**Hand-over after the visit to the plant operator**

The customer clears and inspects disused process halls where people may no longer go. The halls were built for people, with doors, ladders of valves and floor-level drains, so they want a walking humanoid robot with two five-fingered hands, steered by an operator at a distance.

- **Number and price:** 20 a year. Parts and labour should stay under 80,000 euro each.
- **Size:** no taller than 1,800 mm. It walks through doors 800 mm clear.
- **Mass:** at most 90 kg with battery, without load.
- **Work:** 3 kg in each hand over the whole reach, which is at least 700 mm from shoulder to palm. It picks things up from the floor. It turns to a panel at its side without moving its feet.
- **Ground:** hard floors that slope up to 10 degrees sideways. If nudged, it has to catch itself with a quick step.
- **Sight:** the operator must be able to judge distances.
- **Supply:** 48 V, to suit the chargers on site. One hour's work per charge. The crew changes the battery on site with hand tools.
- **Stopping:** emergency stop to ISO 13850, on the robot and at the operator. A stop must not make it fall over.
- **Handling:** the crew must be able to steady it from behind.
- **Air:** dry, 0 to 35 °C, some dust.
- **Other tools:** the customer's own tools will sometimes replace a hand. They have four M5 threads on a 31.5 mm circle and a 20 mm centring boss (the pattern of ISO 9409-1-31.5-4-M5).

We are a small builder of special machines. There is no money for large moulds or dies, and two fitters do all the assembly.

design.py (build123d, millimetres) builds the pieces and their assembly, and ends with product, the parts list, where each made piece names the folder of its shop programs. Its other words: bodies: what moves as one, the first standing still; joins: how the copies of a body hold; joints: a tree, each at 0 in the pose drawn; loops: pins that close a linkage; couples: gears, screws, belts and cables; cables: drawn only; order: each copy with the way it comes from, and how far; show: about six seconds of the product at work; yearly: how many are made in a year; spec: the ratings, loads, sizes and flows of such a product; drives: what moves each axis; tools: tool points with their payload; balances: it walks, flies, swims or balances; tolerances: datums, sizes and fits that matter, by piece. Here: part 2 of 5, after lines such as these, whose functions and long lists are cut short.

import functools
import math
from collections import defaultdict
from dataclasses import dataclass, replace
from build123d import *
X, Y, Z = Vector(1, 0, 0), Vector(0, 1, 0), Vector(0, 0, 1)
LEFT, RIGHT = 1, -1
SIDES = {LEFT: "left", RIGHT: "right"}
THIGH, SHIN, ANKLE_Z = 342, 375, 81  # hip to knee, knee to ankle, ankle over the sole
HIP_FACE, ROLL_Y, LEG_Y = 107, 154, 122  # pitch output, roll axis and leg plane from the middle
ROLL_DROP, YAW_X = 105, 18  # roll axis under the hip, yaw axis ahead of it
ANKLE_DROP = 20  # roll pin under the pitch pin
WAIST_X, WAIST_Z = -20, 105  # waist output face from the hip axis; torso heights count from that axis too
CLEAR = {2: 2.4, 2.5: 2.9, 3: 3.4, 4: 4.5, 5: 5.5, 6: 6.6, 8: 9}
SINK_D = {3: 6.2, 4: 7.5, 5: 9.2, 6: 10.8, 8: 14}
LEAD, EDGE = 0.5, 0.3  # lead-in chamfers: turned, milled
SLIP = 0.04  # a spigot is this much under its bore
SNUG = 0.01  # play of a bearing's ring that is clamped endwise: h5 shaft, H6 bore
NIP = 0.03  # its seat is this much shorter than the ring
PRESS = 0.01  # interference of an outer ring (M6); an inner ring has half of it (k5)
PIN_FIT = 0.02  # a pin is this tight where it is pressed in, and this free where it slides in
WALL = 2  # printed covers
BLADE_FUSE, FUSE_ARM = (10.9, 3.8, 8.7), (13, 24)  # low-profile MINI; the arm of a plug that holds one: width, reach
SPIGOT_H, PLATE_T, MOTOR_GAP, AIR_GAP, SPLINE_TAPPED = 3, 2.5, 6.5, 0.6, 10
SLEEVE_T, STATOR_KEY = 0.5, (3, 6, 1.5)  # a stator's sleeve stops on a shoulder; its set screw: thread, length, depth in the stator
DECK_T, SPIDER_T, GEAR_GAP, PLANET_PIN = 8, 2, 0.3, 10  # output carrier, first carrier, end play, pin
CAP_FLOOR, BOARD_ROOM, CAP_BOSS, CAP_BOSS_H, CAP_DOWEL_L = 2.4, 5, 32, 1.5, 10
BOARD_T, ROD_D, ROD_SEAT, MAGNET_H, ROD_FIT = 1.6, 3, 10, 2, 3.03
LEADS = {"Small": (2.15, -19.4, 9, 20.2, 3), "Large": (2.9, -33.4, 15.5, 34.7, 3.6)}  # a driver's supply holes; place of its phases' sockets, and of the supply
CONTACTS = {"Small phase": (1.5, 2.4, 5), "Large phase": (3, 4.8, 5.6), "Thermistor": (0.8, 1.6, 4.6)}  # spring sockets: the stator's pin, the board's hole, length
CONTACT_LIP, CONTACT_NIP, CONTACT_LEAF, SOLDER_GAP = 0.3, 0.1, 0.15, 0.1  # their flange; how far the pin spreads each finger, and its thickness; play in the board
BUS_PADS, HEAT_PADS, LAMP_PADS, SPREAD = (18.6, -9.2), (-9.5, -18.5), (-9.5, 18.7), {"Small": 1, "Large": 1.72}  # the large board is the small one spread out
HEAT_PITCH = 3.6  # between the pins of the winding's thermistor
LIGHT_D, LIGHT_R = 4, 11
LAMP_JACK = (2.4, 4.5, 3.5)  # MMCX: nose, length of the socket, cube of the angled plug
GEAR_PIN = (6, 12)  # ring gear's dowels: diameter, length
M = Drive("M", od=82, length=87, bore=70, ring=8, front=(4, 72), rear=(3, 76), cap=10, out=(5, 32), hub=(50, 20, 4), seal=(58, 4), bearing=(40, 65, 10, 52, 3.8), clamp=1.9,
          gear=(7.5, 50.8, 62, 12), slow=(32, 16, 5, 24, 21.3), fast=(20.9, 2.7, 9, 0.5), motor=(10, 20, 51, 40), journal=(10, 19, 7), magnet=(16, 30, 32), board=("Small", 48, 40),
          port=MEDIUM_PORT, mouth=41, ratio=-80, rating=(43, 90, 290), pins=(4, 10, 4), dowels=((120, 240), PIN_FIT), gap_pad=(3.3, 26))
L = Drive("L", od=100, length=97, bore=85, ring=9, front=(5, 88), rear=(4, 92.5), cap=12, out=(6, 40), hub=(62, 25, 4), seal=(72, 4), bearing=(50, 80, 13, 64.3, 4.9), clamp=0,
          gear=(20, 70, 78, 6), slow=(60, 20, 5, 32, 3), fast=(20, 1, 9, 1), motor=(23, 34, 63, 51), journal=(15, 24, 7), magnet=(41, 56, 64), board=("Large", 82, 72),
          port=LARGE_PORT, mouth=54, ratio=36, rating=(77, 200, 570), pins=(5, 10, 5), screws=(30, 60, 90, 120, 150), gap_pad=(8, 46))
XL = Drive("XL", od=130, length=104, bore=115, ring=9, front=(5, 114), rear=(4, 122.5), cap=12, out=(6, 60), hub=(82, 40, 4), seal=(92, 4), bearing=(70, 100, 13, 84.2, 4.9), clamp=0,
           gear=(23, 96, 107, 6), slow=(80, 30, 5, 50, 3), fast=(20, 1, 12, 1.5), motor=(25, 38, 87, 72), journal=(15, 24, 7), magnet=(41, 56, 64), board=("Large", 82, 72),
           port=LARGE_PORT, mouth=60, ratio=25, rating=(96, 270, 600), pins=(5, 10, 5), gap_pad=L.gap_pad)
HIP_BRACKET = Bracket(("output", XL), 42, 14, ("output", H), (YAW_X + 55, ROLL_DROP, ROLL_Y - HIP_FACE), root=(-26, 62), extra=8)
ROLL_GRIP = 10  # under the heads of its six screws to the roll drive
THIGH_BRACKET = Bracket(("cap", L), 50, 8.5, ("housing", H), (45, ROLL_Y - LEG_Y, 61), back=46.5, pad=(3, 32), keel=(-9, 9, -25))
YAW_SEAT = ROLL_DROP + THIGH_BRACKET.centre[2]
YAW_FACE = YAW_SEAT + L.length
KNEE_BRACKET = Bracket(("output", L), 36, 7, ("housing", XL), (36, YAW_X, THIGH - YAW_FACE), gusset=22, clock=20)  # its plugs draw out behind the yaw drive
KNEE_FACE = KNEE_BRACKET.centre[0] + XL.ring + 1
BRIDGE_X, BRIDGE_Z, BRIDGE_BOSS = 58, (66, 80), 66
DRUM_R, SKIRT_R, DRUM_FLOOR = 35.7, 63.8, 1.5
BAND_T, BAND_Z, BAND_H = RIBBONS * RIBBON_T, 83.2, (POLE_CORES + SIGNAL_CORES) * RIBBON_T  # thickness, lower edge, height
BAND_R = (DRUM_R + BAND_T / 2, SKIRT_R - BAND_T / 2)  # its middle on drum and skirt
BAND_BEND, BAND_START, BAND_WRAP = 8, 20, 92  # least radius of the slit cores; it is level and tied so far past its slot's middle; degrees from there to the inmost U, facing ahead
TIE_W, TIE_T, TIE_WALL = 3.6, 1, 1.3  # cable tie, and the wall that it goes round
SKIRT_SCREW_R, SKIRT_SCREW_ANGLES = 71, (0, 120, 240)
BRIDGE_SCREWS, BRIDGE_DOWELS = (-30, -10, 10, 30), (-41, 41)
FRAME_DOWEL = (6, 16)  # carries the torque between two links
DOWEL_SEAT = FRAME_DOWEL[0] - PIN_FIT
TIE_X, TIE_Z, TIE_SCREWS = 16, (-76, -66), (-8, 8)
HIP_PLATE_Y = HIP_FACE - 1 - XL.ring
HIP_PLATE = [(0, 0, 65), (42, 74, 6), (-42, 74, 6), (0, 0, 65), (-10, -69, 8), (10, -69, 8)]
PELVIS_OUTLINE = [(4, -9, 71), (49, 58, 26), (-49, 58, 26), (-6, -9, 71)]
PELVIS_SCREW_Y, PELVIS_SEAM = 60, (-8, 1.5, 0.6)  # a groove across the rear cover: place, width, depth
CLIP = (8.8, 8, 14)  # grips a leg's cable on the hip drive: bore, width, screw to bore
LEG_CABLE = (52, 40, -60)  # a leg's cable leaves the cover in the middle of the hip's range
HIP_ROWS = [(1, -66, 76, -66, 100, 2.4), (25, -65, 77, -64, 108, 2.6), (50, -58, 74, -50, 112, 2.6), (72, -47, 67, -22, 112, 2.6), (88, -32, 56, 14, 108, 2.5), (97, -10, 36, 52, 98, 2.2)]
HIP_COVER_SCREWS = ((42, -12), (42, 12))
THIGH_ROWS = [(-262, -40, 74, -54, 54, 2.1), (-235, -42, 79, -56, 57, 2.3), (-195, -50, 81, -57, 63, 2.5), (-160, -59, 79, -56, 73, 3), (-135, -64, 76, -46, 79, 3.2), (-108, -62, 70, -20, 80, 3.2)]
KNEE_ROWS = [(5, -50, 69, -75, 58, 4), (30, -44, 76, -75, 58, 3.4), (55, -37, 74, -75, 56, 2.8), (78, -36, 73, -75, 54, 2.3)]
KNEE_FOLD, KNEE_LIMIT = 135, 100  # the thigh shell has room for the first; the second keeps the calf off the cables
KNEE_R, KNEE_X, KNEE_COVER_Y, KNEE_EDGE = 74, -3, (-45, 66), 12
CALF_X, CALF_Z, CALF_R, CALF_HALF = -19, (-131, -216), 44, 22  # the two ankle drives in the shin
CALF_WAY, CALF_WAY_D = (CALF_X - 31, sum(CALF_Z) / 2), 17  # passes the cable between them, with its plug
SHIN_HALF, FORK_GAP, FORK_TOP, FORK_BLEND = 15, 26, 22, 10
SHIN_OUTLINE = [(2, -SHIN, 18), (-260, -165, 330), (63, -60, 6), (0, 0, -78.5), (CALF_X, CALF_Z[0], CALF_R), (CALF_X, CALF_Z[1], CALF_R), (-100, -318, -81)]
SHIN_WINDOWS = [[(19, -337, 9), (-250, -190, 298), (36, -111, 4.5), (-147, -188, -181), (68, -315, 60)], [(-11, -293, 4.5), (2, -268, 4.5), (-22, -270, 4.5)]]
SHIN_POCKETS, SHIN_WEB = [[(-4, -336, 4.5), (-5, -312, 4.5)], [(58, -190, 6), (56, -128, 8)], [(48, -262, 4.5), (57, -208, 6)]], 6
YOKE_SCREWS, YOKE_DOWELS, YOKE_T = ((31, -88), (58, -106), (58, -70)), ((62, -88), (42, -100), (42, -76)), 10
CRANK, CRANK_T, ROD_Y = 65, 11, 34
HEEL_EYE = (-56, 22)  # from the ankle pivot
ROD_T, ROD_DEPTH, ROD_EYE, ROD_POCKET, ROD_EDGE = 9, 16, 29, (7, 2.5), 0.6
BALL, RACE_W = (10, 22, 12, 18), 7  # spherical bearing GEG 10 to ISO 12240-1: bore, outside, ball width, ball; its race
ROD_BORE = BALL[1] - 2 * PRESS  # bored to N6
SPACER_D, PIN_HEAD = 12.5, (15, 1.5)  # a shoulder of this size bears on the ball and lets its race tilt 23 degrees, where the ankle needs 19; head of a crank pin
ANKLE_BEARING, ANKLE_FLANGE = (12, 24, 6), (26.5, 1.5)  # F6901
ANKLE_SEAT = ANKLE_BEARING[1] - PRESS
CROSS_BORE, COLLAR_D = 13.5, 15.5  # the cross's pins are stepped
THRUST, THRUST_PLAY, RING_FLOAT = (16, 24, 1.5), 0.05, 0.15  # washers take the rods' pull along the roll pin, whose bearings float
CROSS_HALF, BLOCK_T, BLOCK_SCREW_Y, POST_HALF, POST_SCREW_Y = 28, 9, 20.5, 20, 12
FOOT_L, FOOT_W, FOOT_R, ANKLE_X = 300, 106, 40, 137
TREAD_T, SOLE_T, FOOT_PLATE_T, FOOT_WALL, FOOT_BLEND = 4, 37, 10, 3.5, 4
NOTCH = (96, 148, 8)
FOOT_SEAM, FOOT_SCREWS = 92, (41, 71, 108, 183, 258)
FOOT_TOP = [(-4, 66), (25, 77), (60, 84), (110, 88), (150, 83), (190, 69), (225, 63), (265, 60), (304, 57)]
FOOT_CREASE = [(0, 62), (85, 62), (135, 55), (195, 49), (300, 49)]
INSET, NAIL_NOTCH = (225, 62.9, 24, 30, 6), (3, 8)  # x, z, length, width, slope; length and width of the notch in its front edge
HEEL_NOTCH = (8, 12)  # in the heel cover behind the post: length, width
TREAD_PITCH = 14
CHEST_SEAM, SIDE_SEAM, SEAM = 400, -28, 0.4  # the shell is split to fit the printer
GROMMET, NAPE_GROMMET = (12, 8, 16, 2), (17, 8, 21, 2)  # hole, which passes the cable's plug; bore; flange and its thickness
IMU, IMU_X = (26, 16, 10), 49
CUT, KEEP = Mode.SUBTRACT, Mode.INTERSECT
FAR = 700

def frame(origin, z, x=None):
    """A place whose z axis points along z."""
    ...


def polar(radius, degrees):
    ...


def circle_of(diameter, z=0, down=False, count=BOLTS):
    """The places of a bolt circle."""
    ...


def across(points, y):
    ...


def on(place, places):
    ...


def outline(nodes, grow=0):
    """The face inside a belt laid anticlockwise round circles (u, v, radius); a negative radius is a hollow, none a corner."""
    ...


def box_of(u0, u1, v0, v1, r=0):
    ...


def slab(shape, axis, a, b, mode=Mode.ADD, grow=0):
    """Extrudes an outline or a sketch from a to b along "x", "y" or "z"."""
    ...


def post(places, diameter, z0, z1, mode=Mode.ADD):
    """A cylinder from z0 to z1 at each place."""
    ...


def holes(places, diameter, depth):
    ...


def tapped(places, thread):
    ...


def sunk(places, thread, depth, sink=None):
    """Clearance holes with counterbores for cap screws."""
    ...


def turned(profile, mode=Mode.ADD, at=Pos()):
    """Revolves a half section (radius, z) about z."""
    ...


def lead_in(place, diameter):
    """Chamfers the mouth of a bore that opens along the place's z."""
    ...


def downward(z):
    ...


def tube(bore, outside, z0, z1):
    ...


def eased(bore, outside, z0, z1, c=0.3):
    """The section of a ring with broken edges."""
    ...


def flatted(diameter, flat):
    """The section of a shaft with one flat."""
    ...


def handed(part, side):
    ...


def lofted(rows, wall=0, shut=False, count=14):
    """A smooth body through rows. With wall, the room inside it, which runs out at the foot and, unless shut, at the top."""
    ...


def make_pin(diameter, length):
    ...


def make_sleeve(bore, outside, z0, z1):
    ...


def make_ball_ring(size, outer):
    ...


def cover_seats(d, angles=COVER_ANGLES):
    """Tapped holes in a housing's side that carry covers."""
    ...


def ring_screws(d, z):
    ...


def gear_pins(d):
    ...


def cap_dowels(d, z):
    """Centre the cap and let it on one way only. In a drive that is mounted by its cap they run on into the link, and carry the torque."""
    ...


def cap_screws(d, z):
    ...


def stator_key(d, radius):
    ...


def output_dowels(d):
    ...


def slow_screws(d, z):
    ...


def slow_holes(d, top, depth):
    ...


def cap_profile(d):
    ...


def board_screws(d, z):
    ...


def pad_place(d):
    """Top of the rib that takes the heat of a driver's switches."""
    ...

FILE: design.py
def make_cap(d):
    (wide, high, long), shelf = d.port.socket, d.z_board - BOARD_T
    with BuildPart() as cap:
        turned(cap_profile(d))
        slab(box_of(d.mouth - long - 10, d.od, -wide / 2, wide / 2), "z", d.z_cap - high, d.z_cap, CUT)
        post(Pos(), d.bore - 0.6, shelf, d.z_cap, CUT)
        for floor, ribbed in [(pad_place(d).position.Z, False)] * d.cooled + [(CAP_FLOOR - d.length, d.cooled)]:
            with BuildSketch(Plane.XY.offset(shelf)) as pocket:
                Circle(d.bore / 2 - 0.5)
                with Locations(*[(0, way * (d.board[2] / 2 + 16.5)) for way in (1, -1)]):
                    SlotOverall(40, 7, rotation=90, mode=CUT)  # lands that carry the board
                if ribbed:
                    with Locations((pad_place(d).position.X, 0)):
                        Rectangle(d.gap_pad[0], d.od, mode=CUT)
                fillet([v for v in pocket.vertices() if abs(v.Y) > 1 and math.hypot(v.X, v.Y) > d.bore / 2 - 0.6], 3.3)
            extrude(amount=floor - shelf, mode=CUT)
        holes(cap_screws(d, -d.length), CLEAR[d.rear[0]], d.cap)
        holes(cap_dowels(d, d.z_cap), d.rear[0] + PIN_FIT, d.cap)
        tapped(board_screws(d, shelf), 2.5)
        holes(Pos(-LIGHT_R, 0, d.z_cap), LIGHT_D + 0.1, d.cap + CAP_BOSS_H)
    return cap.part


def make_pad(length, width, thick):
    with BuildPart() as pad:
        slab(box_of(-length / 2, length / 2, -width / 2, width / 2, 1.5), "z", 0, thick)
    return pad.part


def retainer_profile(d):
    r, seal, seat, c = d.od / 2, d.seal[0] / 2, (d.bearing[1] + SLIP) / 2, EDGE
    return [(seal + c, -1), (r - c, -1), (r, -1 - c), (r, d.z_front + c), (r - c, d.z_front), (seat + c, d.z_front), (seat, d.z_front + c), (seat, d.z_clamp), (seal - 1, d.z_clamp),
            (seal - 1, d.z_seal), (seal, d.z_seal), (seal, -1 - c)]


def make_retainer(d):
    """Holds bearing and seal of a drive that is mounted by its cap."""
    with BuildPart() as ring:
        turned(retainer_profile(d))
        sunk(circle_of(d.front[1], -1), d.front[0], d.ring)
    return ring.part


def encoder_rod_length(d):
    return d.z_slow - 2.5 + ROD_SEAT - 1 - d.z_magnet - MAGNET_H


def make_encoder_rod(d):
    """Brings the output's angle through the hollow rotor to the board."""
    return make_pin(ROD_D, encoder_rod_length(d))


def motor_pins(d):
    """The places of a stator's phase pins and of its thermistor's, by kind of socket. They plug in as the cap goes onto its dowels."""
    (_, x, y, _, _), heat = LEADS[d.board[0]], Vector(HEAT_PADS) * SPREAD[d.board[0]]
    return {f"{d.board[0]} phase": [Pos(x, way * y) for way in (1, 0, -1)], "Thermistor": [Pos(heat + X * way * HEAT_PITCH / 2) for way in (-1, 1)]}


def make_contact(kind):
    """A turned sleeve that is soldered into the board, round a crown of spring fingers."""
    pin, hole, length = CONTACTS[kind]
    r, mouth, waist = (hole - SOLDER_GAP) / 2, pin / 2 + 0.15, pin / 2 - CONTACT_NIP
    with BuildPart() as socket:
        turned([(r + CONTACT_LIP, CONTACT_LIP), (r + CONTACT_LIP, 0), (r, 0), (r, -length), (mouth, -length), (mouth, -1.8), (waist + CONTACT_LEAF, -3), (waist, -3), (mouth, -0.3), (r, CONTACT_LIP)])
    return socket.part


def make_driver_board(d):
    hole, _, _, supply_x, supply_y = LEADS[d.board[0]]
    with BuildPart() as board:
        post(Pos(), d.board[1], 0, BOARD_T)
        holes(board_screws(d, BOARD_T), 2.7, BOARD_T)
        post([Pos(supply_x, way * supply_y) for way in (1, -1)], hole, 0, BOARD_T, CUT)
        for kind, places in motor_pins(d).items():
            post(places, CONTACTS[kind][1], 0, BOARD_T, CUT)
    return board.part


def make_roller_ring(d, outer):
    bore, outside, width, circle, roller = d.bearing
    p, h, mid = circle / 2, 0.7 * roller, width / 2
    with BuildPart() as ring:
        if outer:
            turned([(p + 0.25, 0), *eased(bore, outside, 0, width)[1:5], (p + 0.25, width), (p + 0.25, mid + h), (p + 0.25 + h, mid), (p + 0.25, mid - h)])
        else:  # the crossed rollers are drawn as one ridge
            turned([(bore / 2 + 0.3, 0), (p - 0.25, 0), (p - 0.25, mid - h), (p, mid - h), (p + h, mid), (p, mid + h), (p - 0.25, mid + h), (p - 0.25, width), *eased(bore, outside, 0, width)[5:]])
    return ring.part


def make_gear_ring(d):
    """Circular spline or ring gear."""
    with BuildPart() as ring:  # the teeth of a bought reducer are drawn smooth
        turned(eased(d.gear[1] + 0.1, d.bore - 0.02, d.z_plate, d.z_gear))
        if d.planetary:
            tapped(ring_screws(d, d.z_plate), 3)
            holes(gear_pins(d), GEAR_PIN[0] + PIN_FIT, GEAR_PIN[1] + 0.5)
        else:
            holes(ring_screws(d, d.z_plate), 3.5, d.gear[0])
    return ring.part


def slow_grip(d):
    return DECK_T - d.slow[2] if d.planetary else round(0.084 * d.gear[1], 1)


def make_flexspline(d):
    r, boss, top = d.gear[1] / 2 - 0.15, d.slow[0] / 2, d.z_slow
    with BuildPart() as cup:
        turned([(d.slow[1] / 2, top), (boss, top), (boss, top - 0.3), (r - 2, top - 0.3), (r - 0.2, top - 2), (r - 0.2, d.z_gear + 0.5), (r, d.z_gear), (r, d.z_plate), (r - 0.7, d.z_plate),
                (r - 0.7, top - 2.3), (r - 2.2, top - 0.8), (boss, top - 0.8), (boss, top - slow_grip(d)), (d.slow[1] / 2, top - slow_grip(d))])
        slow_holes(d, top, slow_grip(d))
    return cup.part


def planet_places(d, z=0):
    return on(Rot(0, 0, -30), circle_of(d.sun + d.planet, z, count=3))


def make_carrier(d):
    """Carrier of the output stage; its planets go on their pins once it is screwed to the hub."""
    bore, rim = d.slow[1] / 2, d.gear[1] / 2 - 2
    with BuildPart() as carrier:
        turned([(bore, d.z_slow - EDGE), (bore + EDGE, d.z_slow), (d.slow[0] / 2, d.z_slow), (d.slow[0] / 2, d.z_gear - 0.5), (rim, d.z_gear - 0.5), (rim, d.z_deck), (bore, d.z_deck)])
        post(planet_places(d), PLANET_PIN, d.z_planets, d.z_deck)
        slow_holes(d, d.z_slow, DECK_T)
        holes(slow_screws(d, d.z_deck), SINK_D[d.slow[2]], d.slow[2])
    return carrier.part


def make_planet(d):
    return make_sleeve(PLANET_PIN, d.planet - 0.2, 0, d.z_deck - GEAR_GAP - d.z_planets)


def make_first_stage(d):
    """The first carrier with its planets, and on it the sun of the output stage."""
    with BuildPart() as stage:
        post(Pos(), d.sun + d.planet + PLANET_PIN, d.z_spider, d.z_spider + SPIDER_T)
        post(Pos(), d.sun - 0.2, d.z_spider, d.z_deck - GEAR_GAP)
        post(planet_places(d), d.planet - 0.2, d.z_plate + GEAR_GAP, d.z_spider)
        post(Pos(), ROD_D + 1, d.z_plate, d.z_deck, CUT)
    return stage.part


def make_input_gear(d):
    """Wave generator or sun gear, ordered with a flatted bore."""
    with BuildPart() as gear:
        if d.planetary:
            post(Pos(), d.fast[0], d.z_plate - d.fast[1], d.z_plate)
            post(Pos(), d.sun - 0.2, d.z_plate, d.z_spider - GEAR_GAP)
        else:
            post(Pos(), d.gear[1] - 2, d.z_plate + 0.4, d.z_gear)
            post(Pos(), d.fast[0], d.z_plate - d.fast[1], d.z_gear)
        slab(flatted(d.fast[2], d.fast[3] - 0.02), "z", d.z_plate, 0, CUT)
        holes(Pos(0, 0, d.z_plate + 0.3), d.fast[2], 10)
    return gear.part


def make_stator(d):
    stack, length, bore, _ = d.motor
    pin, phase_x = CONTACTS[f"{d.board[0]} phase"][0], LEADS[d.board[0]][1]
    with BuildPart() as stator:
        turned(tube(bore, d.stator - SLIP, d.z_stack, d.z_stack + stack))
        chamfer(stator.edges().filter_by(GeomType.CIRCLE).group_by(SortBy.RADIUS)[-1], 0.2)
        turned(tube(bore + 2.6, d.bore - 4, d.z_winding, d.z_winding + length))  # potted windings
        turned(tube(-2 * phase_x - pin - 2, d.bore - 4, d.z_winding, d.z_winding + BOARD_T))  # the ring that joins the coils carries the pins
        for kind, places in motor_pins(d).items():
            r, tip = CONTACTS[kind][0] / 2, d.z_board - CONTACTS[kind][2] + 0.3
            for place in places:
                turned([(0, tip), (r / 2, tip), (r, tip + r), (r, d.z_winding), (0, d.z_winding)], at=place)
        holes(stator_key(d, d.stator / 2), STATOR_KEY[0] + SLIP, STATOR_KEY[2])
    return stator.part


def make_rotor(d):
    return make_sleeve(d.motor[3], d.motor[2] - 2 * AIR_GAP, 0, d.motor[0])


def make_seal(d):
    lip, r, wide = d.hub[0] / 2, d.seal[0] / 2, d.seal[1]
    with BuildPart() as seal:
        turned([(r, 0), (r, wide), (lip + 0.6, wide), (lip, 1.2), (lip, 0.6), (lip + 0.8, 0.6), (lip + 1.4, wide - 1), (r - 1, wide - 1), (r - 1, 0)])
    return seal.part


def plug_section(port, y, z):
    a, b = port.nose[0] / 2, port.nose[1] / 2
    return [(y - a, z - b), (y + a, z - b), (y + a, z + b - 1.5), (y + a - 1.5, z + b), (y - a, z + b)]


def make_socket(port):
    """Keyed twin socket: power and bus come in on one side and go on from the other."""
    wide, high, long = port.socket
    with BuildPart() as socket:
        slab(box_of(0.05 - wide / 2, wide / 2 - 0.05, -high / 2, high / 2 - 0.05, 1), "x", -long, 0)
        for way in (1, -1):
            slab(plug_section(port, way * port.pitch / 2, 0), "x", -port.nose[2], 0, CUT)
    return socket.part


def make_plug(port):
    wide, high, long = port.body
    with BuildPart() as plug:
        slab(plug_section(port, 0, 0), "x", -port.nose[2], 0)
        slab(box_of(-wide / 2, wide / 2, -high / 2, high / 2, 1), "x", 0, long)
    return plug.part


def make_fused_plug(port):
    """Where a chain goes on in thinner cable: the plug's side arm holds a blade fuse, ahead of that cable."""
    _, high, long = port.body
    (wide, reach), (fuse_w, fuse_t, fuse_l) = FUSE_ARM, BLADE_FUSE
    with BuildPart() as plug:
        add(make_plug(port))
        slab(box_of(long - high, long, -wide / 2, wide / 2, 1), "z", -reach, 0)
        with Locations(fuse_seat(port)):
            Box(fuse_t, fuse_w, fuse_l, align=(Align.CENTER, Align.CENTER, Align.MIN), mode=CUT)
    return plug.part


def fuse_seat(port):
    return Pos(port.body[2] - port.body[1] / 2, 0, 0) * downward(BLADE_FUSE[2] - 2 - FUSE_ARM[1])


def make_blade_fuse():
    wide, thick, long = BLADE_FUSE
    with BuildPart() as fuse:
        slab(box_of(-thick / 2, thick / 2, -wide / 2, wide / 2), "z", 0, long)
    return fuse.part


def make_lamp_socket():
    nose, length, _ = LAMP_JACK
    with BuildPart() as socket:
        turned([(0, -length), (LIGHT_D / 2, -length), (LIGHT_D / 2, 0), (LIGHT_D / 2 + 1, 0), (LIGHT_D / 2 + 1, LEAD), (0, LEAD)])
        holes(Pos(0, 0, LEAD), nose, 3)
    return socket.part


def make_lamp_plug():
    nose, _, cube = LAMP_JACK
    with BuildPart() as plug:
        slab(box_of(-cube / 2, cube / 2, -cube / 2, cube / 2, 0.5), "z", LEAD, LEAD + cube)
        post(Pos(0, 0, LEAD), nose, -3, 0)
    return plug.part


def make_light():
    with BuildPart() as pipe:
        turned([(0, -3), (LIGHT_D / 2, -3), (LIGHT_D / 2, 0), (4.5, 0), (4.2, 0.8), (2.5, 1.2), (0, 1.2)])
    return pipe.part


# ================================================================ seats that a link offers a drive standing at place
def housing_seat(d, place, shaded=False):
    post(place, d.seal[0] - 2, d.z_front, -1, CUT)
    post(place, d.seal[0], d.z_seal, -1, CUT)
    lead_in(place * Pos(0, 0, -1), d.seal[0])
    post(place, d.bearing[1] + SLIP, d.z_front, d.z_clamp, CUT)
    if not shaded:  # behind a wide foot no chamfer mill reaches, and the ring's own chamfer leads it in
        lead_in(place * downward(d.z_front), d.bearing[1] + SLIP)
    sunk(on(place, circle_of(d.front[1], -1)), d.front[0], d.ring)


def output_seat(d, place, thick, grip=None):
    post(place, d.hub[1], 0, thick, CUT)
    lead_in(place * downward(0), d.hub[1])
    post(on(place, output_dowels(d)), d.hub[2] + d.dowels[1], 0, thick, CUT)
    post(on(place, circle_of(d.out[1])), CLEAR[d.out[0]], 0, thick, CUT)
    if grip:
        post(on(place, circle_of(d.out[1])), SINK_D[d.out[0]], grip, thick, CUT)


def cap_seat(d, place, thick, blind=False):
    post(place, CAP_BOSS, -d.length - (2 * CAP_BOSS_H if blind else thick), -d.length, CUT)
    lead_in(place * Pos(0, 0, -d.length), CAP_BOSS)
    holes(on(place, cap_screws(d, -d.length - thick)), CLEAR[d.rear[0]], thick)
    holes(on(place, cap_dowels(d, -d.length)), d.rear[0] + PIN_FIT, thick)


def foot_drive(b):
    """Where the drive under a bracket's foot stands."""
    kind, d = b.foot
    return frame((0, 0, -d.length), -Z, -X) if kind == "cap" else Pos()


def upright_drive(b):
    kind, d = b.upright
    return frame(Vector(b.centre) + X * (d.ring + 1 if kind == "housing" else 0), X, -Z) * Rot(0, 0, b.clock)


def sunk_grip(d):
    return d.ring - d.out[0]


def upright_outline(b):
    kind, d = b.upright
    _, y, z = b.centre
    y0, y1 = b.span
    eye = (y, z, d.od / 2 if kind == "housing" else d.hub[0] / 2 + 3)
    if b.extra:
        return [(y0, b.thick), (y0, 0), (y1, 0), eye]
    return [(y0, b.thick), (y0, 0), eye, (y1, 0), (y1, b.thick)] if z < 0 else [(y0, b.thick + b.gusset), (y0, 0), (y1, 0), (y1, b.thick), eye]


def foot_outline(b):
    back = b.centre[0] + b.wall
    if b.extra:  # the foot runs into the upright with a fillet
        return [(0, 0, b.radius), (back, b.root[0]), (back, b.root[1]), (b.centre[0], b.root[1]), (b.centre[0] - 7, b.root[1] - 0.5, -7)]
    return [(0, 0, b.radius), (back, b.root[0]), (back, b.root[1]), (10, b.root[1] - 10, 10)] if b.root else [(0, 0, b.radius), (back, -b.radius), (back, b.radius)]


def keel(b, root=10):
    y0, y1, start = b.keel
    with BuildPart() as rib:
        slab(box_of(y0 - root, y1 + root, b.thick, b.thick + 2 * root), "x", start, b.centre[0])
        for span in ((-FAR, y0), (y1, FAR)):
            slab(box_of(*span, b.thick, FAR, root), "x", -FAR, FAR, CUT)
        post(upright_drive(b), b.upright[1].od + 2, -FAR, FAR, CUT)
    return rib.part


def make_bracket(b, side=LEFT):
    (below, lower), (beside, upper), inner = b.foot, b.upright, b.centre[0]
    with BuildPart() as bracket:
        if b.pad:
            slab(upright_outline(b), "x", inner + b.wall, inner + b.wall + b.pad[0])
            slab(box_of(-FAR, FAR, -FAR, FAR), "z", b.pad[1], FAR, CUT)
            post(upright_drive(b), upper.seal[0] + 8, -1, FAR, CUT)
            post(on(upright_drive(b), circle_of(upper.front[1])), SINK_D[upper.front[0]], -1, FAR, CUT)
        if b.gusset:  # two ribs, with room for the drive between them
            slab(box_of(inner - b.gusset, inner, b.thick, b.thick + b.gusset), "y", -b.radius, b.radius)
            post(frame((inner - b.gusset, 0, b.thick + b.gusset), Y), 2 * b.gusset, -FAR, FAR, CUT)
            slab(box_of(6 - b.radius, b.radius - 6, b.thick, FAR, 10), "x", -FAR, FAR, CUT)
            post(upright_drive(b), upper.od + 3, -FAR, FAR, CUT)
        if b.keel:
            add(keel(b))
        slab(foot_outline(b), "z", 0, b.thick)
        slab(upright_outline(b), "x", inner, inner + b.wall)
        if b.back:
            slab(box_of(-FAR, -b.back, -FAR, FAR), "z", 0, b.thick, CUT)
        if below == "output":
            output_seat(lower, foot_drive(b), b.thick, b.centre[2] < 0 and sunk_grip(lower))
        elif below == "cap":
            cap_seat(lower, foot_drive(b), b.thick, blind=bool(b.keel))
        if beside == "housing":
            housing_seat(upper, upright_drive(b), shaded=below == "cap")
        else:
            output_seat(upper, upright_drive(b), b.wall, ROLL_GRIP if b.extra else sunk_grip(upper))
    return handed(bracket.part, side)


# ================================================================ covers
COVER_GRIP = 2  # under the head of a cover screw


def hollow(skin, room, seats, boss=11, reach=60):
    """A cover: its skin less its room, with a counterbored boss down to each screw seat."""
    with BuildPart() as core:
        add(room)
        post(seats, boss, 0, reach, CUT)
    add(skin)
    add(core.part, mode=CUT)
    post(seats, CLEAR[3], -2, COVER_GRIP, CUT)
    post(seats, 7, COVER_GRIP, reach + 20, CUT)


def light_seats(places):
    post(places, 11, -3, 0)
    post(places, 9.6, 0, 8, CUT)
    holes(places, LIGHT_D + 0.1, 8)


def grommet_seats(places, size=GROMMET):
    post(places, size[2] + 1, 0, 40, CUT)
    holes(places, size[0] + 0.1, 2 * WALL)


def plug_window(d, place, out=30):
    """The way for both plugs to a drive's socket."""
    with Locations(place * Pos(d.od / 2 + out / 2 - 5, 0, d.z_cap - d.port.socket[1] / 2)):
        Box(out, d.port.socket[0] + 4, d.port.socket[1] + 5, mode=CUT)


def barrel(place, radius, z0, z1, edge):
    """A drum round a drive, rounded at its blind end z0."""
    with BuildPart() as drum:
        post(Pos(), 2 * radius, z0, z1)
        fillet(drum.edges().sort_by(Axis.Z)[0], edge)
    return drum.part.moved(place)


def limb_skin(rows, wall, *drum):
    """A lofted limb that runs into the drum of its cross drive, or with wall the room in both."""
    place, radius, z0, z1, edge = drum
    with BuildPart() as skin:
        add(lofted(rows, wall))
        add(barrel(place, radius - wall, z0 + wall, z1 + 4 * wall, edge - wall))
    return skin.part


def keep_half(front, seam):
    x0, x1 = (seam + SEAM / 2, FAR) if front else (-FAR, seam - SEAM / 2)
    slab(box_of(x0, x1, -FAR, FAR), "z", -FAR, FAR, KEEP)


def keep_side(outer, seam):
    """Keeps what lies outside or inside a seam of points (y, z) that runs upward."""
    way = 1 if outer else -1
    line = [(y + way * SEAM / 2, z) for y, z in seam]
    slab([*line, (way * FAR, FAR), (way * FAR, -FAR)][::-way], "x", -FAR, FAR, KEEP)


def rounded_slab(nodes, y0, y1, edge, wall=0, both=True):
    with BuildPart() as block:
        slab(nodes, "y", y0 + (wall if both else -wall), y1 - wall, grow=-wall)
        ends = block.faces().filter_by(Axis.Y).sort_by(Axis.Y)
        fillet(ends.edges() if both else ends[-1].edges(), edge - wall)
    return block.part


def bracket_room(b, place, play=0.8):
    """Clears a cover round a bracket."""
    with BuildPart() as room:
        slab(foot_outline(b), "z", -play, b.thick + play, grow=play)
        nodes = upright_outline(b)
        slab(nodes if b.extra else nodes[1:3] + nodes[4:], "x", b.centre[0] - play, b.centre[0] + 30, grow=play)
    add(room.part.moved(place), mode=CUT)


# ================================================================ pelvis
WAIST_OUTPUT = frame((WAIST_X, 0, WAIST_Z), -Z, X)
BRIDGE_GRIP = 14


def hip_plate_screws(y):
    """Into the bridge and into the tie bar."""
    way = Y * math.copysign(1, y)
    return [frame((x, y, sum(BRIDGE_Z) / 2), way) for x in BRIDGE_SCREWS], [frame((x, y, sum(TIE_Z) / 2), way) for x in TIE_SCREWS]


def bridge_dowels(y):
    return across([(x, sum(BRIDGE_Z) / 2) for x in BRIDGE_DOWELS], y)


def pelvis_seats(way):
    return [frame((way * BRIDGE_X, y, BRIDGE_Z[0] + 5), X * way) for y in (-PELVIS_SCREW_Y, PELVIS_SCREW_Y)]


IMU_AT = frame((IMU_X, 0, BRIDGE_Z[0]), -Z, Y)


def ears(length, z=0):
    return [Pos(way * (length / 2 + 5), 0, z) for way in (1, -1)]


def make_pelvis_bridge():
    with BuildPart() as bridge:
        slab(box_of(-BRIDGE_X, BRIDGE_X, -HIP_PLATE_Y, HIP_PLATE_Y, 6), "z", *BRIDGE_Z)
        for way in (1, -1):
            slab(box_of(-42, 38, *sorted((way * (BRIDGE_BOSS + 1) / 2, way * 81)), 10), "z", *BRIDGE_Z, CUT)
        post(WAIST_OUTPUT, BRIDGE_BOSS, 0, WAIST_Z - BRIDGE_Z[1])
        output_seat(L, WAIST_OUTPUT, WAIST_Z - BRIDGE_Z[0], BRIDGE_GRIP)
        for way in (1, -1):
            tapped(hip_plate_screws(way * HIP_PLATE_Y)[0], 5)
            holes(bridge_dowels(way * HIP_PLATE_Y), DOWEL_SEAT, FRAME_DOWEL[1] / 2 + 1)
            tapped(pelvis_seats(way), 3)
        tapped(on(IMU_AT, ears(IMU[0])), 3)
    return bridge.part


def band_place(s, radius, run, z):
    """On a band of the waist, run along it from the middle of its slot; x points outward."""
    return Rot(0, 0, 90 * s - math.degrees(run / radius)) * Pos(radius, 0, z)


def band_ties(outer):
    """The lower edge of each band where it is tied; x points away from the wall."""
    return [band_place(s, BAND_R[outer], BAND_START + TIE_W / 2, BAND_Z) * Rot(0, 0, 180 * outer) for s in SIDES]


def tie_loop(play=0):
    near, far = BAND_T / 2 - 0.2, -BAND_T / 2 - TIE_WALL
    with BuildPart() as loop:
        slab(box_of(far, near, 0, BAND_H), "y", -TIE_W / 2 - play, TIE_W / 2 + play, grow=TIE_T + play)
        slab(box_of(far, near, 0, BAND_H), "y", -TIE_W, TIE_W, CUT)
    return loop.part


def make_cable_tie():
    with BuildPart() as tie:
        add(tie_loop())
        slab(box_of(BAND_T / 2, BAND_T / 2 + 4, BAND_H - 8, BAND_H - 3), "y", -3, 3)
    return tie.part


def make_waist_ring():
    """Drum and floor of the waist's cable loops, drawn from the waist axis. Two lips key it in the bridge's windows."""
    hub, rim, floor, top = BRIDGE_BOSS / 2 + 0.15, SKIRT_R + WALL, BRIDGE_Z[1], BAND_Z + BAND_H
    with BuildPart() as ring:
        turned(tube(2 * hub, 2 * rim, floor, floor + DRUM_FLOOR))
        for s in SIDES:
            slab(box_of(-15, 15, *sorted((s * (DRUM_R + 9), s * (DRUM_R + 13))), 1), "z", floor - 3, floor)
            slab(box_of(-17, 17, *sorted((s * (DRUM_R - 6), s * (DRUM_R + 10.5))), 3), "z", 0, FAR, CUT)  # passes a plug
        turned(tube(2 * hub, 2 * DRUM_R, floor, top))
        with Locations(*band_ties(False)):
            add(tie_loop(0.4), mode=CUT)
    return ring.part

SKIRT_SEATS = [Pos(*polar(SKIRT_SCREW_R, angle)) * downward(WAIST_Z + 1) for angle in SKIRT_SCREW_ANGLES]


def make_waist_skirt():
    """Hangs from the torso's base and shuts the cable loops in."""
    with BuildPart() as skirt:
        post(SKIRT_SEATS, 13, 0, COVER_GRIP)
        turned(tube(2 * SKIRT_R, 2 * (SKIRT_R + WALL), BAND_Z, WAIST_Z + 1))
        post(SKIRT_SEATS, CLEAR[3], 0, COVER_GRIP, CUT)
        with Locations(*band_ties(True)):
            add(tie_loop(0.4), mode=CUT)
    return skirt.part


def make_cable_clip():
    with BuildPart() as clip:
        post(CLIP_EYE, CLIP[0] + 2, -CLIP[1] / 2, CLIP[1] / 2)
        slab(box_of(-CLIP[2], 4, -CLIP[1] / 2, CLIP[1] / 2), "z", 0, COVER_GRIP)
        post(CLIP_EYE, CLIP[0], -CLIP[1], CLIP[1], CUT)
        post(Pos(), CLEAR[3], 0, COVER_GRIP, CUT)
    return clip.part


def make_tie_bar():
    with BuildPart() as bar:
        slab(box_of(-TIE_X, TIE_X, -HIP_PLATE_Y, HIP_PLATE_Y, 2), "z", *TIE_Z)
        slab([(0, -68, 8), (0, 68, 8)], "z", *TIE_Z, CUT)
        for way in (1, -1):
            tapped(hip_plate_screws(way * HIP_PLATE_Y)[1], 5)
    return bar.part


HIP_DRIVE = frame((0, HIP_FACE, 0), Y, Z) * Rot(0, 0, -60)
CLIP_SEAT, CLIP_EYE = HIP_DRIVE * cover_seats(XL)[1], frame((-CLIP[2], 0, CLIP[0] / 2 + 1.2), Y)


def make_hip_plate():
    with BuildPart() as plate:
        slab(HIP_PLATE, "y", HIP_PLATE_Y, HIP_FACE - 1)
        housing_seat(XL, HIP_DRIVE)
        sunk(sum(hip_plate_screws(HIP_FACE - 1), []), 5, XL.ring)
        holes(bridge_dowels(HIP_FACE - 1), FRAME_DOWEL[0] + PIN_FIT, XL.ring)
    return plate.part


def pelvis_skin(wall):
    """Its corners are drawn in, so that a raised thigh passes."""
    half = HIP_FACE - 1
    with BuildPart() as skin:
        add(rounded_slab(PELVIS_OUTLINE, -half, half, 9, wall))
        turned([(r, way * (half - wall - drop)) for way in (1, -1) for r, drop in ((0, -3), (70, -3), (118, 15))[::way]], KEEP, frame((0, 0, 0), Y, -Z))
    return skin.part


def make_pelvis_cover(front):
    way = 1 if front else -1
    with BuildPart() as seam:
        slab(box_of(-FAR, 0, -FAR, FAR), "z", PELVIS_SEAM[0], PELVIS_SEAM[0] + PELVIS_SEAM[1])
        add(pelvis_skin(PELVIS_SEAM[2]), mode=CUT)
    with BuildPart() as cover:
        hollow(pelvis_skin(0), pelvis_skin(WALL), pelvis_seats(way))
        add(seam.part, mode=CUT)
        for side in SIDES:
            slab(HIP_PLATE, "y", side * (HIP_PLATE_Y - 1), side * HIP_FACE, CUT, grow=0.5)
        rim = SKIRT_R + WALL + 0.8
        post(Pos(WAIST_X, 0, 0), 2 * rim, BRIDGE_Z[1] - 0.5, FAR, CUT)
        slab(box_of(WAIST_X, 0, 0.3 - rim, rim - 0.3), "z", BRIDGE_Z[1], FAR, CUT)
        for side in SIDES:  # the legs' cables leave below
            slab([(x, side * LEG_CABLE[1], 9) for x in (LEG_CABLE[0] - 16, LEG_CABLE[0] + 6)], "z", -FAR, -30, CUT)
        keep_half(front, 0)
    return cover.part


# ================================================================ thigh, drawn from the hip axis in the leg's plane
HIP_AT = frame((0, HIP_FACE - LEG_Y, 0), Y, X)
THIGH_AT = Pos(YAW_X, 0, -YAW_SEAT)
KNEE_AT = frame((YAW_X, 0, -YAW_FACE), -Z, -Y)
ROLL_DRIVE = THIGH_AT * upright_drive(THIGH_BRACKET) * Rot(0, 0, -60)
YAW_DRIVE = THIGH_AT * foot_drive(THIGH_BRACKET)
KNEE_DRIVE = KNEE_AT * upright_drive(KNEE_BRACKET)
HIP_COVER_SEATS = [Pos(x, y, HIP_BRACKET.thick) for x, y in HIP_COVER_SCREWS]
KNEE_COVER_ANGLES = (120, 240)


def make_hip_bracket(side):
    with BuildPart() as bracket:
        add(make_bracket(HIP_BRACKET))
        holes(HIP_COVER_SEATS, 3, HIP_BRACKET.thick)
    return handed(bracket.part, side)


@functools.cache
def hip_cover():
    with BuildPart() as cover:
        hollow(lofted(HIP_ROWS), lofted(HIP_ROWS, WALL, shut=True), HIP_COVER_SEATS, reach=100)
        _, y, z = HIP_BRACKET.centre
        slab([(y, z, 58), (y - 30, -40), (FAR, -40), (FAR, 130), (y - 12, 130)], "x", -FAR, FAR, CUT)  # the thigh swings here
        slab(box_of(60, FAR, 0, FAR), "z", 0, HIP_BRACKET.thick + 6, CUT)
        bracket_room(HIP_BRACKET, Pos())
    return cover.part


def make_hip_cover(side):
    return handed(hip_cover(), side)


@functools.cache
def thigh_shell():
    with BuildPart() as shell:
        hollow(*[limb_skin(THIGH_ROWS, wall, ROLL_DRIVE, 53.5, -127, -1, 16) for wall in (0, WALL)], on(YAW_DRIVE, cover_seats(L)))
        post(ROLL_DRIVE, 112, -1, 30, CUT)
        bracket_room(THIGH_BRACKET, THIGH_AT)
        slab(box_of(-30, -10, -107, -88), "x", YAW_X + 43, FAR, CUT)  # blunts the edge that the bracket leaves
        slab(box_of(-52, -18, -172, -112, 6), "y", -FAR, -2, CUT)  # cable hatch
        plug_window(L, YAW_DRIVE, 36)
        post(Pos(0, 0, -THIGH) * Rot(0, KNEE_FOLD, 0) * frame((CALF_X, 0, CALF_Z[0]), Y), 2 * CALF_R + 7, -FAR, FAR, CUT)  # the calf nests here if a leg without power sinks down
        plug_window(XL, KNEE_DRIVE, 28)
    return shell.part


def make_thigh_shell(outer, side):
    with BuildPart() as half:
        add(thigh_shell())
        keep_side(outer, [(0, -FAR), (0, -150), (ROLL_Y - LEG_Y, -100), (ROLL_Y - LEG_Y, FAR)])
    return handed(half.part, side)


def make_knee_cover(side):
    drive = Pos(0, 0, THIGH) * KNEE_DRIVE
    with BuildPart() as cover:
        hollow(*[knee_skin(wall) for wall in (0, WALL)], on(drive, cover_seats(XL, KNEE_COVER_ANGLES)))
        turned(tube(84, 88, -0.8, 1), CUT, frame((KNEE_X, KNEE_COVER_Y[1], 0), Y))
        slab(Rot(0, 0, KNEE_BRACKET.clock) * outline(box_of(-21, 21, 59, 100, 4)), "y", 40, FAR, CUT)  # way to the socket
    return handed(cover.part, side)


def knee_skin(wall):
    y0, y1 = KNEE_COVER_Y
    with BuildPart() as skin:
        add(lofted(KNEE_ROWS, wall))
        add(barrel(frame((KNEE_X, 0, 0), -Y), KNEE_R - wall, wall - y1, 10 - y0, KNEE_EDGE - wall))
        slab(box_of(-FAR, FAR, -FAR, FAR), "y", -FAR, y0 - wall, CUT)
    return skin.part


# ================================================================ shin, drawn from the knee
ANKLE_DRIVES = {way: frame((CALF_X, way * (CALF_HALF + 1), z), Y * way, -Z * way) for way, z in zip((1, -1), CALF_Z)}  # outer, inner
KNEE_OUTPUT = frame((0, -KNEE_FACE, 0), -Y, X)
CALF_SEATS = [frame((CALF_X - CALF_R, 0, CALF_WAY[1] + rise), -X) for rise in (-13, 13)]
CALF_LIGHTS = [frame((CALF_X - CALF_R - 3.5, y, CALF_Z[1] + 2), -X) for y in (-48, 48)]
YOKE_GRIP = 28


def make_shin_yoke(side):
    pads = [(x, z, 10) for x, z in YOKE_SCREWS]
    with BuildPart() as yoke:
        slab([(0, 0, 46), *pads[:2], (pads[2][0], -36, 10)], "y", -KNEE_FACE - YOKE_T, -KNEE_FACE)
        slab(pads, "y", -KNEE_FACE, -SHIN_HALF)
        slab([(20, -56, 10), (42, -42, 10)], "y", -KNEE_FACE - YOKE_T + 3, -KNEE_FACE, CUT)
        output_seat(XL, KNEE_OUTPUT, YOKE_T, YOKE_T - 6)
        depth = KNEE_FACE + YOKE_T - SHIN_HALF
        sunk(across(YOKE_SCREWS, -KNEE_FACE - YOKE_T), 8, depth, depth - YOKE_GRIP)
        post(across(YOKE_DOWELS, -SHIN_HALF), FRAME_DOWEL[0] + PIN_FIT, 0, FRAME_DOWEL[1] / 2 + 2, CUT)
    return handed(yoke.part, side)


def make_shin(side):
    with BuildPart() as shin:
        slab(SHIN_OUTLINE, "y", -CALF_HALF, CALF_HALF)
        for way in (1, -1):
            slab(box_of(*sorted((way * SHIN_HALF, way * FAR)), FORK_TOP + 2 - SHIN, 0, FORK_BLEND), "x", -FAR, FAR, CUT)
        slab([(CALF_X, z, CALF_R) for z in CALF_Z], "y", -CALF_HALF, CALF_HALF)
        for window in SHIN_WINDOWS:
            slab(window, "y", -CALF_HALF, CALF_HALF, CUT)
        slab(box_of(-FORK_GAP / 2, FORK_GAP / 2, -FAR, FORK_TOP - SHIN, FORK_BLEND), "x", -FAR, FAR, CUT)
        for way, place in ANKLE_DRIVES.items():
            post(place, M.od + 0.6, -M.length, M.z_front, CUT)
            housing_seat(M, place)
            holes(across([(0, -SHIN)], way * CALF_HALF), ANKLE_FLANGE[0] + 0.5, ANKLE_FLANGE[1])
            lead_in(across([(0, -SHIN)], way * (CALF_HALF - ANKLE_FLANGE[1]))[0], ANKLE_SEAT)
            for pocket in SHIN_POCKETS:
                slab(pocket, "y", way * SHIN_WEB / 2, way * SHIN_HALF, CUT)
        holes(across([(0, -SHIN)], CALF_HALF), ANKLE_SEAT, 2 * CALF_HALF)  # bored through both cheeks at once
        tapped(across(YOKE_SCREWS, -SHIN_HALF), 8)
        holes(across(YOKE_DOWELS, -SHIN_HALF), DOWEL_SEAT, FRAME_DOWEL[1] / 2 + 1)
        tapped(CALF_SEATS, 3)
        holes(across([CALF_WAY], CALF_HALF), CALF_WAY_D, 2 * CALF_HALF)
    return handed(shin.part, side)


def make_calf_cover():
    nodes = [(CALF_X, z, CALF_R + 0.5 + WALL) for z in CALF_Z]
    with BuildPart() as cover:
        hollow(*[rounded_slab(nodes, -70, 70, 10, wall) for wall in (0, WALL)], CALF_SEATS)
        keep_half(False, CALF_X - 10)
        for z0, z1 in ((-FAR, CALF_Z[1] - 14), (CALF_Z[0] + 40, 0)):
            slab(box_of(-FAR, FAR, z0, z1), "y", -SHIN_HALF - 0.5, SHIN_HALF + 0.5, CUT)
        light_seats(CALF_LIGHTS)
    return cover.part


CRANK_RISE = ROD_Y + BALL[2] / 2 + 2 - CALF_HALF - 1  # the arm lies outside the rod
CRANK_GRIP = 16


def make_crank():
    with BuildPart() as crank:
        post(Pos(), M.hub[0], 0, CRANK_RISE)
        slab([(0, 0, M.hub[0] / 2), (CRANK, 0, ROD_EYE / 2 + 0.5)], "z", CRANK_RISE, CRANK_RISE + CRANK_T)
        slab([(33, 0, 9), (46, 0, 7)], "z", CRANK_RISE + CRANK_T - 6, CRANK_RISE + CRANK_T, CUT)
        output_seat(M, Pos(), CRANK_RISE + CRANK_T, CRANK_GRIP)
        holes(Pos(CRANK, 0, CRANK_RISE + CRANK_T), SPACER_D, CRANK_T)
        lead_in(Pos(CRANK, 0, CRANK_RISE + CRANK_T), SPACER_D)
    return crank.part


def make_rod(size):
    length, knee, radius, pockets = size
    with BuildLine() as centre:
        FilletPolyline((0, 0), knee, (length, 0), radius=radius)
    path = centre.wire()
    with BuildPart() as rod:
        with BuildSketch() as blank:
            SlotArc(path, ROD_DEPTH)
            with Locations((0, 0), (length, 0)):
                Circle(ROD_EYE / 2)
            fillet([v for v in blank.vertices() if abs(path.distance_to(v) - ROD_DEPTH / 2) < 0.01 and min(math.hypot(v.X - x, v.Y) for x in (0, length)) < ROD_EYE / 2 + 0.01], 12)
        extrude(amount=ROD_T / 2, both=True)
        for z in (ROD_T / 2 - ROD_POCKET[1], -ROD_T / 2):
            with BuildSketch(Plane.XY.offset(z)):
                for start, end in pockets:
                    SlotArc(path.trim(start / path.length, end / path.length), ROD_POCKET[0])
            extrude(amount=ROD_POCKET[1], dir=Z, mode=CUT)
        faces = rod.faces().sort_by(Axis.Z)
        chamfer(faces[0].edges() + faces[-1].edges(), ROD_EDGE)
        for eye in (Pos(), Pos(length, 0)):
            post(eye, ROD_BORE, -ROD_T, ROD_T, CUT)
            for mouth in on(eye, both_ends(ROD_T / 2)):
                lead_in(mouth, ROD_BORE)
    return rod.part


def make_rod_ball():
    bore, _, width, ball = BALL
    with BuildPart() as inner:
        Sphere(ball / 2)
        turned(tube(bore, 2 * ball, -width / 2, width / 2), KEEP)
    return inner.part


def make_rod_race():
    with BuildPart() as outer:
        post(Pos(), BALL[1], -RACE_W / 2, RACE_W / 2)  # pressed in onto a stepped anvil, which centres it in the rod
        chamfer(outer.edges().filter_by(GeomType.CIRCLE), LEAD)
        Sphere(BALL[3] / 2 + 0.05, mode=CUT)
    return outer.part


# ================================================================ ankle, drawn from its pitch pivot
PLATE_TOP = SOLE_T + FOOT_PLATE_T - ANKLE_Z
BLOCK_X = CROSS_HALF + 0.5 + BLOCK_T
ROLL_HALF = BLOCK_X + ANKLE_FLANGE[1] + RING_FLOAT
HEEL_HALF = ROD_Y + BALL[2] / 2


def cross_pin(half, seat, journal):
    """The leading journal passes the cross's bore freely; the pin is pressed in up to its collar."""
    size = ANKLE_BEARING[0] - SNUG
    return [(size, -half, journal - half), (CROSS_BORE + PRESS, journal - half, seat), (COLLAR_D, seat, half - journal), (size, half - journal, half)]


# Pins are lists of steps: diameter, from, to. Where a screw clamps a ring or ball, the journal ends short of its face
PITCH_PIN = cross_pin(CALF_HALF - NIP, FORK_GAP / 2 - 0.5, ANKLE_BEARING[2] - NIP)
ROLL_PIN = cross_pin(ROLL_HALF, CROSS_HALF, ANKLE_BEARING[2] + 2 * RING_FLOAT)
HEEL_AXLE = [(BALL[0] - SNUG, 0.2 - HEEL_HALF, HEEL_HALF - 0.2)]
CRANK_PIN = [(BALL[0] - SNUG, 0.2 - BALL[2], 0), (SPACER_D + PIN_FIT, 0, CRANK_T + 2), (PIN_HEAD[0], CRANK_T + 2, CRANK_T + 2 + PIN_HEAD[1])]


def make_ankle_cross():
    half = FORK_GAP / 2 - 0.5
    with BuildPart() as cross:
        slab([(-CROSS_HALF, -ANKLE_DROP - 9), (CROSS_HALF, -ANKLE_DROP - 9), (CROSS_HALF, 9 - ANKLE_DROP), (19, -4, -7), (0, 0, 11), (-19, -4, -7), (-CROSS_HALF, 9 - ANKLE_DROP)], "y", -half, half)
        post([frame((0, 0, 0), Y), frame((0, 0, -ANKLE_DROP), X)], CROSS_BORE, -40, 40, CUT)
        for mouth in (frame((0, half, 0), Y), frame((CROSS_HALF, 0, -ANKLE_DROP), X)):
            lead_in(mouth, CROSS_BORE)
    return cross.part


def pin_profile(steps):
    """Half section of a stepped pin, with a lead-in at both ends and on the step that is pressed in."""
    (r0, z0), *between, (r1, z1) = [(d / 2, z) for d, *ends in steps for z in ends]
    if len(steps) > 2:
        r, z = between[1]
        between[1:2] = [(r - 0.2, z), (r, z + LEAD)]
    return [(0, z1), (r1 - LEAD, z1), (r1, z1 - LEAD), *between[::-1], (r0, z0 + LEAD), (r0 - LEAD, z0), (0, z0)]


def both_ends(half):
    return [Pos(0, 0, half), frame((0, 0, -half), -Z)]


def make_tapped_pin(steps, thread, ends=2):
    with BuildPart() as pin:
        turned(pin_profile(steps))
        tapped([downward(steps[0][1]), Pos(0, 0, steps[-1][2])][:ends], thread)
    return pin.part


def make_flanged_ring():
    _, outside, width = ANKLE_BEARING
    with BuildPart() as ring:
        add(make_ball_ring(ANKLE_BEARING, True))
        turned(tube(outside - 1, ANKLE_FLANGE[0], width - ANKLE_FLANGE[1], width))
    return ring.part


def make_pivot_block():
    with BuildPart() as block:
        slab([(-27, PLATE_TOP), (27, PLATE_TOP), (24, PLATE_TOP + 12, 3), (0, -ANKLE_DROP, 15), (-24, PLATE_TOP + 12, 3)], "x", BLOCK_X - BLOCK_T, BLOCK_X)
        outside, inside = frame((BLOCK_X, 0, -ANKLE_DROP), X), frame((CROSS_HALF + THRUST_PLAY, 0, -ANKLE_DROP), -X)
        holes(outside, COLLAR_D + 1.5, BLOCK_T)
        holes(outside, ANKLE_SEAT, ANKLE_BEARING[2] - ANKLE_FLANGE[1] + 0.5)
        lead_in(outside, ANKLE_SEAT)
        holes(inside, THRUST[1] + 0.2, THRUST[2])
        tapped(block_screws(PLATE_TOP)[:2], 5)
    return block.part


def block_screws(z):
    return [frame((way * (BLOCK_X - BLOCK_T / 2), y, z), -Z) for way in (1, -1) for y in (-BLOCK_SCREW_Y, BLOCK_SCREW_Y)]


def post_screws(z):
    return [frame((HEEL_EYE[0] + x, y, z), -Z) for x in (-16, 5) for y in (-POST_SCREW_Y, POST_SCREW_Y)]


def make_heel_post():
    x, z = HEEL_EYE
    with BuildPart() as stand:
        slab([(x - 22, PLATE_TOP), (x + 11, PLATE_TOP), (x, z, 11), (x - 21, PLATE_TOP + 26, -10), (x - 22, PLATE_TOP + 15)], "y", -POST_HALF, POST_HALF)
        axle, shoulder = frame((x, 0, z), Y), ROD_Y - BALL[2] / 2
        post(axle, SPACER_D, -shoulder, shoulder)
        post(axle, BALL[0], -shoulder, shoulder, CUT)
        tapped(post_screws(PLATE_TOP), 5)
    return stand.part


# ================================================================ foot, drawn from the heel on the floor
ANKLE_AT = Pos(ANKLE_X, 0, ANKLE_Z)
SOLE_SCREWS = [Pos(x, y, SOLE_T + 3) for x in (30, 205, 265) for y in (-22, 22)]
INSET_AT = Pos(INSET[0], 0, INSET[1]) * Rot(0, INSET[4], 0)


def footprint(inset=0):
    return box_of(inset, FOOT_L - inset, inset - FOOT_W / 2, FOOT_W / 2 - inset, FOOT_R - inset)


def foot_seats(xs=FOOT_SCREWS):
    return [place for way in (1, -1) for place in across([(x, SOLE_T + FOOT_PLATE_T / 2 + 0.5) for x in xs], way * (FOOT_W / 2 - FOOT_WALL))]


def make_foot_plate():
    with BuildPart() as plate:
        slab(footprint(FOOT_WALL + 0.05), "z", SOLE_T, SOLE_T + FOOT_PLATE_T)
        for x0, x1 in ((16, 52), (113, 160), (186, 284)):
            slab(box_of(x0, x1, -36, 36, 14), "z", SOLE_T + 3, FAR, CUT)
        sunk(on(ANKLE_AT, block_screws(SOLE_T - ANKLE_Z) + post_screws(SOLE_T - ANKLE_Z)), 5, FOOT_PLATE_T)
        holes(SOLE_SCREWS, CLEAR[3], 3)
        tapped(foot_seats(), 3)
    return plate.part


def make_sole():
    with BuildPart() as sole:
        slab(footprint(1), "z", TREAD_T, SOLE_T)
        fillet(sole.edges().group_by(Axis.Z)[0], 3)
        with BuildSketch(Plane.XY.offset(SOLE_T)):  # ribbed inside
            add(outline(footprint(5)))
            with Locations((FOOT_L / 2, 0)):
                with GridLocations(36, 0, 7, 1):
                    Rectangle(2.5, FOOT_W, mode=CUT)
                with GridLocations(0, 44, 1, 2):
                    Rectangle(FOOT_L, 2.5, mode=CUT)
            with Locations(*[(p.position.X, p.position.Y) for p in SOLE_SCREWS]):
                Circle(4.5, mode=CUT)
        extrude(amount=TREAD_T + 3.5 - SOLE_T, mode=CUT)
        slab(box_of(NOTCH[0] - 3, NOTCH[1] + 5, 4 - FOOT_W / 2, FOOT_W / 2 - 4), "z", TREAD_T + 1, NOTCH[2] + 2.5)
        slab(box_of(NOTCH[0], NOTCH[1], 0, NOTCH[2]), "y", -FAR, FAR, CUT)
        holes(SOLE_SCREWS, 2.3, 13)
    return sole.part


def make_tread(front):
    x0, x1 = (NOTCH[1], FOOT_L) if front else (0, NOTCH[0])
    with BuildPart() as tread:
        slab(footprint(4), "z", 0, TREAD_T)
        slab(box_of(x0, x1, -FAR, FAR), "z", 0, TREAD_T, KEEP)
        for x in range(x0 + TREAD_PITCH + 2, x1 - 8, TREAD_PITCH):
            slab([(x - 3, 0), (x + 3, 0), (x + 1.5, 2), (x - 1.5, 2)], "y", -FAR, FAR, CUT)
    return tread.part


def foot_skin(wall):
    """Upright sides, a sloping band above the crease, and the instep."""
    def crease(x):
        (x0, z0), (x1, z1) = next(pair for pair in zip(FOOT_CREASE, FOOT_CREASE[1:]) if pair[1][0] >= x - 0.01)
        return z0 + (z1 - z0) * (x - x0) / (x1 - x0)

    rim, bands = outline(footprint(wall)).outer_wire(), []
    for z in (30, 92):
        points = []
        for k in range(48):
            p = rim.position_at((k + 0.3) / 48)
            out = (p - Vector(min(max(p.X, FOOT_R), FOOT_L - FOOT_R), min(max(p.Y, FOOT_R - FOOT_W / 2), FOOT_W / 2 - FOOT_R))).normalized()
            points.append(p + out * 0.55 * (crease(p.X) - z) + Z * z)
        bands.append(Wire([Edge.make_spline(points, periodic=True, parameters=list(range(49)))]))
    with BuildSketch() as side:
        with BuildLine():
            top = Spline(*[(x, z - 0.8 * wall) for x, z in FOOT_TOP])
            Polyline(top @ 1, (FOOT_TOP[-1][0], 0), (FOOT_TOP[0][0], 0), top @ 0)
        make_face()
    with BuildPart() as skin:
        slab(footprint(wall), "z", SOLE_T + 0.3 - wall, 90)
        add(Solid.make_loft(bands, ruled=True), mode=KEEP)
        slab(side.sketch, "y", -FOOT_W, FOOT_W, KEEP)
    return skin.part


def make_foot_cover(front):
    back = ANKLE_X + HEEL_EYE[0] - 20
    with BuildPart() as cover:
        add(foot_skin(0))
        keep_half(front, FOOT_SEAM)
        instep = cover.faces().filter_by(GeomType.EXTRUSION).sort_by(SortBy.AREA)[-1]
        fillet([edge for edge in instep.edges() if abs((edge @ 0.5).X - FOOT_SEAM) > SEAM], FOOT_BLEND)
        add(foot_skin(FOOT_WALL), mode=CUT)
        slab(box_of(FOOT_SEAM - 4, 190, -35, 35, 10), "z", 60, FAR, CUT)
        slab(box_of(back, 120, -POST_HALF - 1.5, POST_HALF + 1.5, 2), "z", 60, FAR, CUT)
        slab(box_of(back - HEEL_NOTCH[0], 120, -HEEL_NOTCH[1] / 2, HEEL_NOTCH[1] / 2, 2), "z", 60, FAR, CUT)
        post(foot_seats(), CLEAR[3], -1, FOOT_WALL, CUT)
        post(foot_seats(), 8, COVER_GRIP, 10, CUT)
        if front:
            with Locations(INSET_AT):
                Box(INSET[2] + 1.2, INSET[3] + 1.2, 2.4, mode=CUT)
    return cover.part
